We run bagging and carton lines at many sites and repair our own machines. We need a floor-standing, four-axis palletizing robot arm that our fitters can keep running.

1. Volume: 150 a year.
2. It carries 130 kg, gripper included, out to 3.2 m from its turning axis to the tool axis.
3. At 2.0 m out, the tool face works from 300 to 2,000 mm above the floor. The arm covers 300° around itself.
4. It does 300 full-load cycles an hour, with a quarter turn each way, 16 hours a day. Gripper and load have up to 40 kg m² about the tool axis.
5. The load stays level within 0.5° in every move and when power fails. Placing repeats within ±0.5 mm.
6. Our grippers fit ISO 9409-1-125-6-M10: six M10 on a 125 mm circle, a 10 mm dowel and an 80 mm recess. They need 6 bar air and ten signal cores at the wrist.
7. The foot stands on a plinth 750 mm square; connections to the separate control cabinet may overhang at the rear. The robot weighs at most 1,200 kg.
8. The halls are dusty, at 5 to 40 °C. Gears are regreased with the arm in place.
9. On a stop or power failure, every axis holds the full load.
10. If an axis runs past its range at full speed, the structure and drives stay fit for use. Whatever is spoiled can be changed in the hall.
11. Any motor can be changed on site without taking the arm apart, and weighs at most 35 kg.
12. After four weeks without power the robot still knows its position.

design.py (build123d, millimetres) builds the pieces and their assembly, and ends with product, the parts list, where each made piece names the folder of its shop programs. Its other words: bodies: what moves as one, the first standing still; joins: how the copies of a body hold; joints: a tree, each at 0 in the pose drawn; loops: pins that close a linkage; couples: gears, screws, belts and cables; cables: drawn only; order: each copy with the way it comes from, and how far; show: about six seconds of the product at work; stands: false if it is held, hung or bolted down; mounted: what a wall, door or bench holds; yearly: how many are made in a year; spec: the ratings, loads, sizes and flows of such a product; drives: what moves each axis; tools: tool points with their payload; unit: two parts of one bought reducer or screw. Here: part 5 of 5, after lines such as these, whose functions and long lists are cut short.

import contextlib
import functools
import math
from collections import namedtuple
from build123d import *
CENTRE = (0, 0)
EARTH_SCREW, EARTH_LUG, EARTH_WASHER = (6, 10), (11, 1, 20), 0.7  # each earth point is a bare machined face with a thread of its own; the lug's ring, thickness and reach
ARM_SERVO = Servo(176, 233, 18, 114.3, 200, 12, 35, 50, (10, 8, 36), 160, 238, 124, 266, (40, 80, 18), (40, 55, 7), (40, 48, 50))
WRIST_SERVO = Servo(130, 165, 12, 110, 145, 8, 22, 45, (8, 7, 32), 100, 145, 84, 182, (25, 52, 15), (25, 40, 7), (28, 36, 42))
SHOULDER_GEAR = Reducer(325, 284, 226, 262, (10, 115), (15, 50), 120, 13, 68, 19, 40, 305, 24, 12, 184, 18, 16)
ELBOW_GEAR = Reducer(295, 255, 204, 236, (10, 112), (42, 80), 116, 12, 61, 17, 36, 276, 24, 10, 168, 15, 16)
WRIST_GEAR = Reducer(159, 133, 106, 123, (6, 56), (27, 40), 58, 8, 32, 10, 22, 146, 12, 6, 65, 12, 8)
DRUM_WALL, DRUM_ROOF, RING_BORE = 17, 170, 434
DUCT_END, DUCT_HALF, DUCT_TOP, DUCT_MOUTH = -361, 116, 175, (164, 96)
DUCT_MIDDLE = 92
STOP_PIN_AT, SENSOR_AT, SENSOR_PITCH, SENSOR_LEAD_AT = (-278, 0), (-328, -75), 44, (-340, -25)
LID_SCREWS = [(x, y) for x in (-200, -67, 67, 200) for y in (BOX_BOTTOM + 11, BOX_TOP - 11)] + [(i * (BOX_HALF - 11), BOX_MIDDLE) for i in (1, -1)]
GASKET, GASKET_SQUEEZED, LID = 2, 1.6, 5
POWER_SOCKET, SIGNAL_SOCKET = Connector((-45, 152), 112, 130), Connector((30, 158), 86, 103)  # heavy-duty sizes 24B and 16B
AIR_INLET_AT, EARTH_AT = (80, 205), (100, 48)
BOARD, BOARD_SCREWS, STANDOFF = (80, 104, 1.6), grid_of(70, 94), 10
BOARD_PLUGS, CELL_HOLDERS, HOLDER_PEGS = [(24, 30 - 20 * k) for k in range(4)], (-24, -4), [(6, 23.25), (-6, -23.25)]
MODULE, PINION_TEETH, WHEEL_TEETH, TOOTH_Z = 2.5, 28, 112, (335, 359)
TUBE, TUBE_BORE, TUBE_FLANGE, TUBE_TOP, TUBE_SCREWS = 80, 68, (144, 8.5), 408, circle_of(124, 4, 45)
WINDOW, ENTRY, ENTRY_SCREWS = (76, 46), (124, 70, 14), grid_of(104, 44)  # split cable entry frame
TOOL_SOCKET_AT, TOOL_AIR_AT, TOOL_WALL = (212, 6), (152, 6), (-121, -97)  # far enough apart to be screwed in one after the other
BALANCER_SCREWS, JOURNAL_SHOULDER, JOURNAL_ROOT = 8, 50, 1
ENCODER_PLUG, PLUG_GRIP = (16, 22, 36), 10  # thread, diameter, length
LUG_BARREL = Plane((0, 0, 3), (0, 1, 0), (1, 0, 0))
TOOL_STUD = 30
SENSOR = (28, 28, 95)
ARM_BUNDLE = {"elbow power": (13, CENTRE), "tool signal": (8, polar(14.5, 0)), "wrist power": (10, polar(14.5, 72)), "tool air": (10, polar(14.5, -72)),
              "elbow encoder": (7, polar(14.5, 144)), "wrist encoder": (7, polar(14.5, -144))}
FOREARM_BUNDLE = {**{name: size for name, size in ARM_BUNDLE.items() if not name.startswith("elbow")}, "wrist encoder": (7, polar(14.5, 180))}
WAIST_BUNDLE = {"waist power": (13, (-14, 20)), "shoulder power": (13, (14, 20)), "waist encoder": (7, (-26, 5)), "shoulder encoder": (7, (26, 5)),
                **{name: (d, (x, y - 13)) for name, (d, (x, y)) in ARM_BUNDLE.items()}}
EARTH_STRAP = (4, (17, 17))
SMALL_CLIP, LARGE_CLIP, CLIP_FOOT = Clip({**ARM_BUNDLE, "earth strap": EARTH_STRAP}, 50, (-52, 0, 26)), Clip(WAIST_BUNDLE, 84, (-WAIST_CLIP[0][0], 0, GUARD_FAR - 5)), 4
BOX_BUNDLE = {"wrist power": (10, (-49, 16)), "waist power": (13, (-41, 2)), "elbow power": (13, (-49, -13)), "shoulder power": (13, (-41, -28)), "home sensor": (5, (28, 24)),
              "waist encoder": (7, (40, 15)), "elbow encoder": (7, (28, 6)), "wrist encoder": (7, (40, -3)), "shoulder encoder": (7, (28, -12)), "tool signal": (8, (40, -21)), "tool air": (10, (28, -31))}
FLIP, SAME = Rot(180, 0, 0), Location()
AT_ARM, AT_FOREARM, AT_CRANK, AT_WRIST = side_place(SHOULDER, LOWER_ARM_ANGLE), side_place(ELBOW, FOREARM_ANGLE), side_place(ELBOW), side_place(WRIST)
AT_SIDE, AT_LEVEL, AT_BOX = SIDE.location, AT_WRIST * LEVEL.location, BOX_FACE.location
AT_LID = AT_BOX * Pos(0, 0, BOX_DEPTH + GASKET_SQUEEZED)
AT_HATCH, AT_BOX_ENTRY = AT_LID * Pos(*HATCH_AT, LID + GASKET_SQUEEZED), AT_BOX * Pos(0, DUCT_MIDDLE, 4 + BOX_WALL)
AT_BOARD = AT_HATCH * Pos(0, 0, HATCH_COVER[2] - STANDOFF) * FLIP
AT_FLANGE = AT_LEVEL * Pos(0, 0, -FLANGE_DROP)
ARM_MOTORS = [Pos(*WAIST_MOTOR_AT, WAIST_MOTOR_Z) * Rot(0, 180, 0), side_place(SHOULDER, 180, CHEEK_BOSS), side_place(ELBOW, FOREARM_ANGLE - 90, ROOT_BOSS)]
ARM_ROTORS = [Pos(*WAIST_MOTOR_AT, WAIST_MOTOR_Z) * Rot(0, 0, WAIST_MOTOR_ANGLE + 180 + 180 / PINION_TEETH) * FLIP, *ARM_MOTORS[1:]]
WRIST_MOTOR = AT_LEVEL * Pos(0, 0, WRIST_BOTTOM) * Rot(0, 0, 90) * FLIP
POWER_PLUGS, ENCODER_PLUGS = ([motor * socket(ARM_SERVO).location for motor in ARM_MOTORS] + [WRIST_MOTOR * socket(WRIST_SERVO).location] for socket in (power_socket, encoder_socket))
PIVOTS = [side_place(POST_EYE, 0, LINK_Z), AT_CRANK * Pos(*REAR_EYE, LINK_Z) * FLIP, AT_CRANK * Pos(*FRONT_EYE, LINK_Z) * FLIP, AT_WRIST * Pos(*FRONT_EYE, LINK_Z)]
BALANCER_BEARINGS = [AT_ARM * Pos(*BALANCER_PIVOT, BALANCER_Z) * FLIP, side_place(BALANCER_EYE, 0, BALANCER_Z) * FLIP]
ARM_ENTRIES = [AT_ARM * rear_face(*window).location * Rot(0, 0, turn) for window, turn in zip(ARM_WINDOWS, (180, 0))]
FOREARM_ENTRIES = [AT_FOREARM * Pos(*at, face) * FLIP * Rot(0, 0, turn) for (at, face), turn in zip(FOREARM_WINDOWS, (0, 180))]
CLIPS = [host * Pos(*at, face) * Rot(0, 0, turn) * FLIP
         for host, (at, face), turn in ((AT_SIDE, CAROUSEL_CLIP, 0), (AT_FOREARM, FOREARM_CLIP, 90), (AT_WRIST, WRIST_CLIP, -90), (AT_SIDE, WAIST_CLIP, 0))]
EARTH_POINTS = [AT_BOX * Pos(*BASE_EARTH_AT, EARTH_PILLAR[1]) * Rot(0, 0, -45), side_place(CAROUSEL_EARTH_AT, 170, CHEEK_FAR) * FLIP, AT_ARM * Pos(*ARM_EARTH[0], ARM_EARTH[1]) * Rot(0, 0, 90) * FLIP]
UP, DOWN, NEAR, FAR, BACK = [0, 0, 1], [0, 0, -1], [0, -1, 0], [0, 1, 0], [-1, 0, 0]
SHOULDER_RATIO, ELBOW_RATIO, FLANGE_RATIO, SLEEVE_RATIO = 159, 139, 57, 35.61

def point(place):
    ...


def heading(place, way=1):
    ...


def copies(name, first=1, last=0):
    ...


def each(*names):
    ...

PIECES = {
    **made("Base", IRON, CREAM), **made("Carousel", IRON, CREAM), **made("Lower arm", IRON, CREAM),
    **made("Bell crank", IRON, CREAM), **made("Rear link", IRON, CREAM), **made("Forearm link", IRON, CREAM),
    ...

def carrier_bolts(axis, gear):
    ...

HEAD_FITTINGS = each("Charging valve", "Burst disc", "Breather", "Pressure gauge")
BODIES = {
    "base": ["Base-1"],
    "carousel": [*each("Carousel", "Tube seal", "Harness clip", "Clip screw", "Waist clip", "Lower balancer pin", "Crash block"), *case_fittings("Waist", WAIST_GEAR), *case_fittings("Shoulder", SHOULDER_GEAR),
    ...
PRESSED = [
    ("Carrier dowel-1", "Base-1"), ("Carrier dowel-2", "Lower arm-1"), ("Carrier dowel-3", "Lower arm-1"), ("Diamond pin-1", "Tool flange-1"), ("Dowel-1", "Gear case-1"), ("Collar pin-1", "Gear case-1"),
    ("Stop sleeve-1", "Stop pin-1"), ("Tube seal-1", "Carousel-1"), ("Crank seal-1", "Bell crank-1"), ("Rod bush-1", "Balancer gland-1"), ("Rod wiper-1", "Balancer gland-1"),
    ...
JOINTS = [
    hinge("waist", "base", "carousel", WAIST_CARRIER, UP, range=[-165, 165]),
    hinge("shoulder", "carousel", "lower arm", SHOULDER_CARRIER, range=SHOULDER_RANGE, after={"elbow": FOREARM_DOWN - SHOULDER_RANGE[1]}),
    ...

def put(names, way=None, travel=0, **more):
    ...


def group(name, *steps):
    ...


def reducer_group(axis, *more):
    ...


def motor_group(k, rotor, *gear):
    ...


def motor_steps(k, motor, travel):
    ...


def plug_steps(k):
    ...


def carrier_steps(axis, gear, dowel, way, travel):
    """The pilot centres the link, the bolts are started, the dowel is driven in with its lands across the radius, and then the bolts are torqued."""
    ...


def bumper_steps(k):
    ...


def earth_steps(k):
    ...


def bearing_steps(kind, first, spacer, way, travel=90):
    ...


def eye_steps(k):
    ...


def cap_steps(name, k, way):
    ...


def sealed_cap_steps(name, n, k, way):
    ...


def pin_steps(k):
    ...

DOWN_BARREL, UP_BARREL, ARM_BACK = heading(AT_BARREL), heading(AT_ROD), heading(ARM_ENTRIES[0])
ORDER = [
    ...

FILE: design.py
    # lower arm
    group("lower arm", put("Lower arm-1"), put(["Upper balancer pin-1", "Core cover-1"], FAR, 60), put(copies("Upper pin screw", 1, BALANCER_SCREWS) + copies("Core cover screw", 1, 4), FAR, 50),
          put(copies("Arm cable entry", 1, 2), ARM_BACK, 20), put(copies("Entry screw", 1, 8), ARM_BACK, 35), *bumper_steps(2), *bumper_steps(3), *bumper_steps(4), *earth_steps(3)),
    put("@lower arm", NEAR, 250), *carrier_steps("Shoulder", SHOULDER_GEAR, "Carrier dowel-2", NEAR, 120), put("Hub cover-1", NEAR, 70), put(copies("Hub cover screw", 1, 8), NEAR, 25),
    # balancer, filled with its oil before the gland goes on and charged after fitting
    group("piston", put("Balancer piston-1"), put(each("Piston seal", "Guide ring"), in_place="opened"), put("Balancer rod-1", DOWN_BARREL, 40)),
    group("gland", put("Balancer gland-1"), put(["Barrel O-ring-2", *copies("Rod seal", 1, 2)], in_place="opened"), put("Rod bush-1", DOWN_BARREL, 45), put("Rod wiper-1", DOWN_BARREL, 15)),
    group("head", put("Balancer head-1"), put(each("Barrel O-ring", "Liner O-ring"), in_place="opened"), put(each("Balancer bearing inner", "Balancer bearing outer"), FAR, 70),
          *[put(name, UP_BARREL, 20) for name in HEAD_FITTINGS], put("Balancer liner-1", DOWN_BARREL, 25)),
    group("rod eye", put("Rod eye-1"), put(["Balancer bearing inner-2", "Balancer bearing outer-2"], FAR, 40)),
    group("balancer", put("@head"), put("Balancer barrel-1", DOWN_BARREL, 500), put("@piston", DOWN_BARREL, 420), put("@gland", DOWN_BARREL, 240), put("@rod eye", DOWN_BARREL, 40)),
    put("@balancer", FAR, 60), put(copies("Balancer locknut", 1, 2), FAR, 20),
    # forearm with the elbow drive
    reducer_group("Elbow"), motor_group(3, ARM_ROTORS[2], *each("Elbow input gear", "Elbow gear screw")),
    group("forearm", put("Forearm-1"), put("@Elbow reducer", NEAR, 70), put(copies("Elbow case washer", 1, ELBOW_GEAR.bolts), FAR, 90),
          put(copies("Elbow case bolt", 1, ELBOW_GEAR.bolts), FAR, 150), *motor_steps(3, ARM_MOTORS[2], 130), *plug_steps(3),
          put([*copies("Forearm cable entry", 1, 2), "Core cover-2", "Harness clip-2"], FAR, 20), put([*copies("Entry screw", 9, 16), *copies("Core cover screw", 5, 8), "Clip screw-2"], FAR, 35)),
    put("@forearm", FAR, 100), *carrier_steps("Elbow", ELBOW_GEAR, "Carrier dowel-3", NEAR, 110), put("Elbow stub-1", NEAR, 70), put(copies("Stub screw", 1, 6), NEAR, 75),
    put("Drain tube-1", NEAR, 200), put("Grease plug-3", NEAR, 25), put("Head cover-1", NEAR, 110), put(copies("Head cover screw", 1, 6), NEAR, 25),
    # wrist with the flange drive
    reducer_group("Flange", put("Grease plug-4", DOWN, 15)), motor_group(4, WRIST_MOTOR, *each("Flange input gear", "Flange gear screw")),
    group("tool flange", put("Tool flange-1"), put("Diamond pin-1", UP, 25)),  # pressed with the tool face on the anvil
    group("flange drive", put("Gear case-1"), put(["Dowel-1", "Collar pin-1"], UP, 25), put("@Flange reducer", DOWN, 50), put(copies("Flange case bolt", 1, WRIST_GEAR.bolts), DOWN, 35),
          *motor_steps(4, WRIST_MOTOR, 95), put("@tool flange", DOWN, 30), put(carrier_bolts("Flange", WRIST_GEAR), DOWN, 60)),
    group("wrist", put("Wrist housing-1"), put("Wrist seal-1", NEAR, 50), put("Wrist seal-2", FAR, 50), put("@flange drive", DOWN, 200), put(copies("Gear case screw", 1, 4), DOWN, 120), *plug_steps(4),
          put("Tool socket-1", FAR, 30), put("Tool air coupling-1", FAR, 30), put("Harness clip-3", FAR, 20), put("Clip screw-3", FAR, 25), put("Wrist stop screw-1", DOWN, 45), put("Wrist stop nut-1", UP, 20)),
    # the sleeves go through the seals into the nose and centre the wrist; the bearings slide in, and the caps and the shim set them
    group("wrist shaft", put("Wrist shaft-1"), put(["Pivot cone-10", "Pivot cup-10"], NEAR, 240)),
    put("@wrist", [1, 0, 0], 200), put("Seal sleeve-1", NEAR, 65), put("Seal sleeve-2", FAR, 65), put("@wrist shaft", FAR, 250), put(["Pivot cone-9", "Pivot cup-9"], NEAR, 45),
    put("Cone spacer-1", NEAR, 25), put("Pivot locknut-5", NEAR, 25), put("Wrist shim-1", FAR, 25), *sealed_cap_steps("Wrist cap", 1, 5, NEAR), *sealed_cap_steps("Wrist cap", 2, 6, FAR),
    # levelling linkage
    group("rear link", put("Rear link-1"), *eye_steps(1), *eye_steps(2)), group("forearm link", put("Forearm link-1"), *eye_steps(3), *eye_steps(4)),
    group("linkage", put("Bell crank-1"), *bumper_steps(1), put("Crank seal-1", FAR, 15), *bearing_steps("Crank", 1, "Elbow spacer-1", NEAR, 120), put("@rear link", FAR, 20), *pin_steps(2),
          put("@forearm link", FAR, 20), *pin_steps(3), *cap_steps("Pin cover-1", 8, NEAR), *cap_steps("Pin cover-2", 9, NEAR)),
    put("@linkage", NEAR, 150), put("Crank locknut-1", NEAR, 25), *sealed_cap_steps("Elbow cap", 1, 7, NEAR), *pin_steps(1), *pin_steps(4),
    # connector box
    put("Earth pillar-1", BACK, 20), put("Connector box-1", BACK, 30), put(copies("Box screw", 1, 4), BACK, 160), *earth_steps(1),
    put("Box cable entry-1", BACK, 130), put(copies("Box entry screw", 1, 4), BACK, 140), put("Box gasket-1", BACK, 20),
    group("connector plate", put("Connector plate-1"), put(each("Power socket", "Signal socket", "Air inlet"), BACK, 30), put(copies("Socket screw", 1, 8), BACK, 20),
          put("Earth screw-1", [1, 0, 0], 25), put("Earth lock washer-1", BACK, 20), put("Earth nut-1", BACK, 20)),
    put("@connector plate", BACK, 40), put(copies("Plate screw", 1, len(LID_SCREWS)), BACK, 25),
    group("battery unit", put("Battery cover-1"), put(copies("Standoff", 1, 4), BACK, 15), put("Battery board-1", [1, 0, 0], 15), put(copies("Board screw", 1, 4), [1, 0, 0], 12)),
    put("Hatch gasket-1", BACK, 20), put("@battery unit", BACK, 45), put(copies("Battery cover screw", 1, 4), BACK, 15)]


# ---------------------------------------------------------------- harness
def gate(body, host, at, way, across=(1, 0, 0)):
    """A station of the harness: it passes `at` of host heading `way`, and the bundle's x lies toward `across`."""
    way, across = Vector(*way).normalized(), Vector(*across)
    return body, host * Plane(at, across - way * way.dot(across), way).location


def run(gates, spot=CENTRE):
    return [[body, point(place * Pos(*spot)), heading(place)] for body, place in gates]


def into(body, place, z):
    return body, place * Pos(0, 0, z) * FLIP


def cable(d, *runs, finish="black rubber"):
    return {"d": d, "finish": finish, "through": [station for stations in runs for station in stations]}


def course(body, host, *rows):
    return [gate(body, host, *row) for row in rows]


def through_entry(body, entry, way):
    """Straight through a cable entry frame, outward (1) or inward (-1)."""
    return [gate(body, entry, (0, 0, z), (0, 0, way)) for z in (-28, ENTRY[2] + 4)[::way]]


def through_clip(body, place, way, clip=SMALL_CLIP):
    return [gate(body, place * Pos(*clip.centre), (0, y * way, 0), (0, way, 0)) for y in (-14, 14)]


def to_motor(body, k, kind):
    plugs, size = (POWER_PLUGS, (WRIST_SERVO if k == 4 else ARM_SERVO).plug) if kind == "power" else (ENCODER_PLUGS, ENCODER_PLUG)
    return run([into(body, plugs[k - 1], size[2])])


# Entry frames and clips grip each cable on both sides of every joint; between them its loops hang free, and their stations are tied to the nearest link
X, Y, Z = (1, 0, 0), (0, 1, 0), (0, 0, 1)

THROUGH_WAIST = [*course("base", SAME, ((-85, 0, 82), X, DOWN), ((0, 0, DRUM_ROOF + 2), Z)), gate("carousel", SAME, (0, 0, TUBE_TOP - 10), Z),
                 *through_clip("carousel", CLIPS[3], -1, LARGE_CLIP)]
UP_THE_ARM = [
    *through_clip("carousel", CLIPS[0], -1),
    *course("carousel", AT_SIDE, ((-125, 850, -200), (-0.1, 0.6, -0.8)), ((45, 1010, -300), (0.8, -0.2, 0.6), NEAR)),  # slack for the shoulder, clear of the balancer
    gate("lower arm", AT_ARM, (325, 210, -55), (0.6, 0.1, 0.8), Y),
    *through_entry("lower arm", ARM_ENTRIES[0], -1), *course("lower arm", AT_ARM, ((490, -20, 85), X, NEAR), ((800, -20, 90), X, NEAR)), *through_entry("lower arm", ARM_ENTRIES[1], 1),
    *course("lower arm", AT_ARM, ((895, 205, 5), (-0.1, 0.4, -0.9)), ((905, 170, -115), (0.3, -0.6, -0.7)))]
OVER_THE_ELBOW = [
    gate("lower arm", AT_ARM, (1075, 115, -190), (1, 0.3, 0), Z),
    *course("forearm", AT_FOREARM, ((-160, 115, -195), (0.6, 0.8, 0), Z), ((-5, 205, -190), (1, 0.2, -0.2), Z)),  # slack for the elbow
    *through_clip("forearm", CLIPS[1], 1)]
ALONG_THE_FOREARM = [
    gate("forearm", AT_FOREARM, (310, 95, -235), (1, -0.2, 0), DOWN), *through_entry("forearm", FOREARM_ENTRIES[0], -1),
    *course("forearm", AT_FOREARM, ((450, 78, -55), X, DOWN), ((800, 46, -12), X, DOWN), ((1200, 18, 22), X, DOWN)), *through_entry("forearm", FOREARM_ENTRIES[1], 1),
    gate("forearm", AT_FOREARM, (1335, -5, -230), (1, 0, -0.4), DOWN), gate("wrist", AT_WRIST, (10, 45, -200), (0.4, 0, 1), NEAR)]  # slack for the wrist
LOOP_MIDDLE, LOOP_Z, LOOP_BEND, LOOP_BULGE = (140, 133), 72, 46, 8


def out_of_box(name):
    """From the back of its socket, or from the air inlet, round a service loop that lets the plate stand 250 off, and through the box's entry frame."""
    (x, y), (reach, middle) = BOX_BUNDLE[name][1], LOOP_MIDDLE
    side, rise = math.copysign(1, x), middle - DUCT_MIDDLE - y
    at, depth = (AIR_INLET_AT, 18) if name == "tool air" else ((x, middle + rise), 16)
    radius, out, back = rise + LOOP_BULGE, (side, 0, 0), (-side, 0, 0)
    rows = [(at[0] + side * LOOP_BEND, radius, out), (side * reach, radius, out), (side * (reach + radius), 0, NEAR), (side * reach, -radius, back), (x + side * LOOP_BEND, -radius, back)]
    loop = [gate("base", AT_BOX, (u, middle + v, LOOP_Z), way, Z) for u, v, way in rows]
    return run([into("base", AT_LID * Pos(*at), LID - depth), *loop, *[into("base", AT_BOX_ENTRY * Pos(x, y), z) for z in (ENTRY[2] + 2, -12)]])


def past_the_pier(name):
    """The power cables pass the stop pin's pier on its far side, the others on its near side."""
    x, y = BOX_BUNDLE[name][1]
    return run([gate("base", SAME, (STOP_PIN_AT[0], -x + (22 if x < 0 else -30), DUCT_MIDDLE + y - 6), X, DOWN)])


def from_box(name):
    return out_of_box(name) + past_the_pier(name) + run(THROUGH_WAIST, WAIST_BUNDLE[name][1])


def to_elbow(name):
    return run(UP_THE_ARM + OVER_THE_ELBOW, ARM_BUNDLE[name][1])


def to_wrist(name):
    return to_elbow(name) + run(ALONG_THE_FOREARM, FOREARM_BUNDLE[name][1]) + run(through_clip("wrist", CLIPS[2], -1), ARM_BUNDLE[name][1])


def tool_end(at):
    """Over the wrist's far wall and back into it from inside."""
    (x, y), end = at, TOOL_WALL[0] + TOOL_STUD
    return run(course("wrist", AT_WRIST, ((x + 25, y + 95, end + 12), Z), ((x, y + 45, end + 48), NEAR), ((x, y, end), DOWN)))


def earth_lead(*stations):
    return cable(4, run(stations), finish="green plastic")


def lug_end(body, k, way):
    """The mouth of an earth lug's barrel, which the lead leaves (1) or enters (-1)."""
    return gate(body, EARTH_POINTS[k - 1] * LUG_BARREL.location, (0, 0, EARTH_LUG[2]), (0, 0, way))


def battery_lead(k):
    start = AT_BOARD * Pos(*BOARD_PLUGS[k], BOARD[2] + 7)
    under = [gate("base", AT_LID, (x, 118 + 5 * k, -32), X, Y) for x in (-80, -5)]
    return cable(3, run([("base", start), *under, ("base", AT_LID * Pos(*SIGNAL_SOCKET.at) * Pos(-10, 5 * k - 38, LID - 16))]), finish="red plastic")


# Supply, from the breakers of the controller's cabinet through the two sockets of the connector box; the cabinet's stop circuit and the cell's fence cut the drives and drop all brakes:
#   drives 1 to 3, 400 V, 21 A rated, 53 A peak (1.7 N m an ampere, 340 V induced at 3324 rpm): 4 x 4 mm2 and a brake pair (24 V, 1.2 A) in one cable each, to the waist, shoulder and elbow motors
#   drive 4, 400 V, 5.2 A rated, 15 A peak (1.4 N m an ampere): 4 x 1.5 mm2 and a brake pair (24 V, 0.8 A) to the wrist motor
#   power socket: the nine phases of drives 1 to 3 on 70 A poles; on the eight 16 A poles the three phases of drive 4, the four switched brake feeds and their common return (4.4 A)
#   encoder inputs 1 to 4, 5 V, 0.2 A: a shielded cable each, with the winding's thermistor and a battery pair
#   battery board, 3.6 V, under 1 mA, a fuse and a diode at each cell: a lead for each encoder, joined to its battery pair at the signal socket
#   input and output board, 24 V, 2 A: the home sensor's lead, and twelve cores to the tool socket
#   protective earth: from the power socket to the earth screw and on to the base's pillar, in each motor cable, and by a 6 mm2 strap between the earth points of carousel and lower arm
#   shop air, 6 bar: a 10 mm tube to the wrist
CABLES = [
    cable(13, from_box("waist power"), run(course("carousel", SAME, ((-75, 25, 565), (-1, 0.1, 0.5)), ((-235, 105, 595), Y))), to_motor("carousel", 1, "power")),
    cable(7, from_box("waist encoder"), run(course("carousel", SAME, ((-110, 5, 580), (-0.6, 0.2, 0.8)), ((-172, 130, 655), (0, 1, 0.2)))), to_motor("carousel", 1, "encoder")),
    cable(13, from_box("shoulder power"), run(course("carousel", SAME, ((70, 100, 570), (0.2, 1, 0.3)), ((73, 290, 610), (0, 1, 0.2)))), to_motor("carousel", 2, "power")),
    cable(7, from_box("shoulder encoder"), run(course("carousel", SAME, ((72, 90, 535), (0.1, 1, 0.2)), ((76, 327, 560), (0, 1, 0.4)))), to_motor("carousel", 2, "encoder")),
    cable(13, from_box("elbow power"), to_elbow("elbow power"),
          run(course("forearm", AT_FOREARM, ((277, 59, -205), (0, -1, -0.2)), ((120, -50, -220), (-0.5, -1, -0.1)), ((40, -198, -262), (-0.8, 0, -0.6)))), to_motor("forearm", 3, "power")),
    cable(7, from_box("elbow encoder"), to_elbow("elbow encoder"),
          run(course("forearm", AT_FOREARM, ((256, 60, -195), (-0.1, -1, -0.4)), ((108, -35, -235), (-0.5, -1, -0.3)), ((30, -140, -335), (-0.8, 0, -0.6)))), to_motor("forearm", 3, "encoder")),
    cable(10, from_box("wrist power"), to_wrist("wrist power"), to_motor("wrist", 4, "power")),
    cable(7, from_box("wrist encoder"), to_wrist("wrist encoder"), to_motor("wrist", 4, "encoder")),
    cable(8, from_box("tool signal"), to_wrist("tool signal"), tool_end(TOOL_SOCKET_AT)),
    cable(10, from_box("tool air"), to_wrist("tool air"), tool_end(TOOL_AIR_AT)),
    cable(5, out_of_box("home sensor"), run(course("base", SAME, ((*SENSOR_LEAD_AT, DUCT_TOP - 30), Z), ((*SENSOR_LEAD_AT, DUCT_TOP + 26), Z),
                                                   ((SENSOR_AT[0], SENSOR_AT[1] + SENSOR[1] / 2, DUCT_TOP + 58), NEAR)))),
    earth_lead(into("base", AT_LID * Pos(*POWER_SOCKET.at) * Pos(0, -46), LID - 16), gate("base", AT_LID, (28, 77, -36), (1, -0.4, 0), Y), ("base", AT_LID * Pos(*EARTH_AT, -6))),
    earth_lead(into("base", AT_LID * Pos(*EARTH_AT), -6), *course("base", AT_BOX, ((135, 40, 102), X, Y), ((215, 40, 72), DOWN), ((165, 45, 30), (-1, 0.3, -0.2), Y)), lug_end("base", 1, -1)),
    cable(EARTH_STRAP[0], run([lug_end("carousel", 2, 1), *course("carousel", SAME, ((66, 135, 706), (-1, -0.4, -0.2)), ((28, 88, 660), (-1, -0.9, -0.2)))]), run(UP_THE_ARM[:5], EARTH_STRAP[1]),
          run([gate("lower arm", AT_ARM, (270, 150, -25), (0.4, -1, 0)), lug_end("lower arm", 3, -1)]), finish="green plastic"),
    *[battery_lead(k) for k in range(4)]]

product = {
    "name": "HD Hyundai palletizing robot",
    "yearly": 150,
    "pieces": PIECES,
    "bodies": BODIES,
    "joins": [[*pair, "press"] for pair in PRESSED],
    "joints": JOINTS,
    "loops": [{"between": ["rear link", "bell crank"], "at": point(PIVOTS[1]), "axis": FAR}, {"between": ["forearm link", "wrist"], "at": point(PIVOTS[3]), "axis": FAR},
              {"between": ["balancer rod", "carousel"], "at": point(BALANCER_BEARINGS[1]), "axis": FAR}],
    "couples": [{"follows": "sun sleeve", "drive": "waist", "ratio": -SLEEVE_RATIO, "between": each("Waist sun sleeve", "Waist planet crank"), "unit": True},
                {"follows": "waist rotor", "drive": "sun sleeve", "ratio": -WHEEL_TEETH / PINION_TEETH, "between": each("Waist pinion", "Centre gear")},
                {"follows": "shoulder rotor", "drive": "shoulder", "ratio": SHOULDER_RATIO, "between": each("Shoulder input gear", "Shoulder planet crank"), "unit": True},
                {"follows": "elbow rotor", "drive": "elbow", "ratio": -ELBOW_RATIO, "between": each("Elbow input gear", "Elbow planet crank"), "unit": True},
                {"follows": "flange rotor", "drive": "flange", "ratio": FLANGE_RATIO, "between": each("Flange input gear", "Flange planet crank"), "unit": True}],
    "drives": [{"joint": "waist", "by": ["Stator-1", "Rotor-1"], "rated": 3100, "peak": 7800, "speed": 140, "brake": True},
               {"joint": "shoulder", "by": ["Stator-2", "Rotor-2"], "rated": 4700, "peak": 11800, "speed": 125, "brake": True},
               {"joint": "elbow", "by": ["Stator-3", "Rotor-3"], "rated": 3700, "peak": 9300, "speed": 130, "brake": True},
               {"joint": "flange", "by": each("Wrist stator", "Wrist rotor"), "rated": 350, "peak": 1000, "speed": 400, "brake": True}],
    "tools": [{"on": "Tool flange-1", "at": point(AT_FLANGE), "payload_kg": 130}],
    "cables": CABLES,
    "order": ORDER,
    "show": [{"move": {"shoulder": 68, "elbow": 6}, "seconds": 2.5}, {"move": {"shoulder": 50, "elbow": -4}, "seconds": 1.0},
             {"move": {"waist": -120, "flange": 300}, "seconds": 1.6}, {"move": {"shoulder": 84, "elbow": -22}, "seconds": 1.4},
             {"move": {"shoulder": 50, "elbow": -6}, "seconds": 1.4}, {"move": {"waist": 0, "flange": 0}, "seconds": 1.6}],
    "stands": False,
    "mounted": ["Base-1"],
    "spec": {"grams": 1030000,
             "loads": [{"in": "Balancer barrel-1", "bar": 110}],
             "mates": [["Tool flange-1", "PCD 125"]]}}
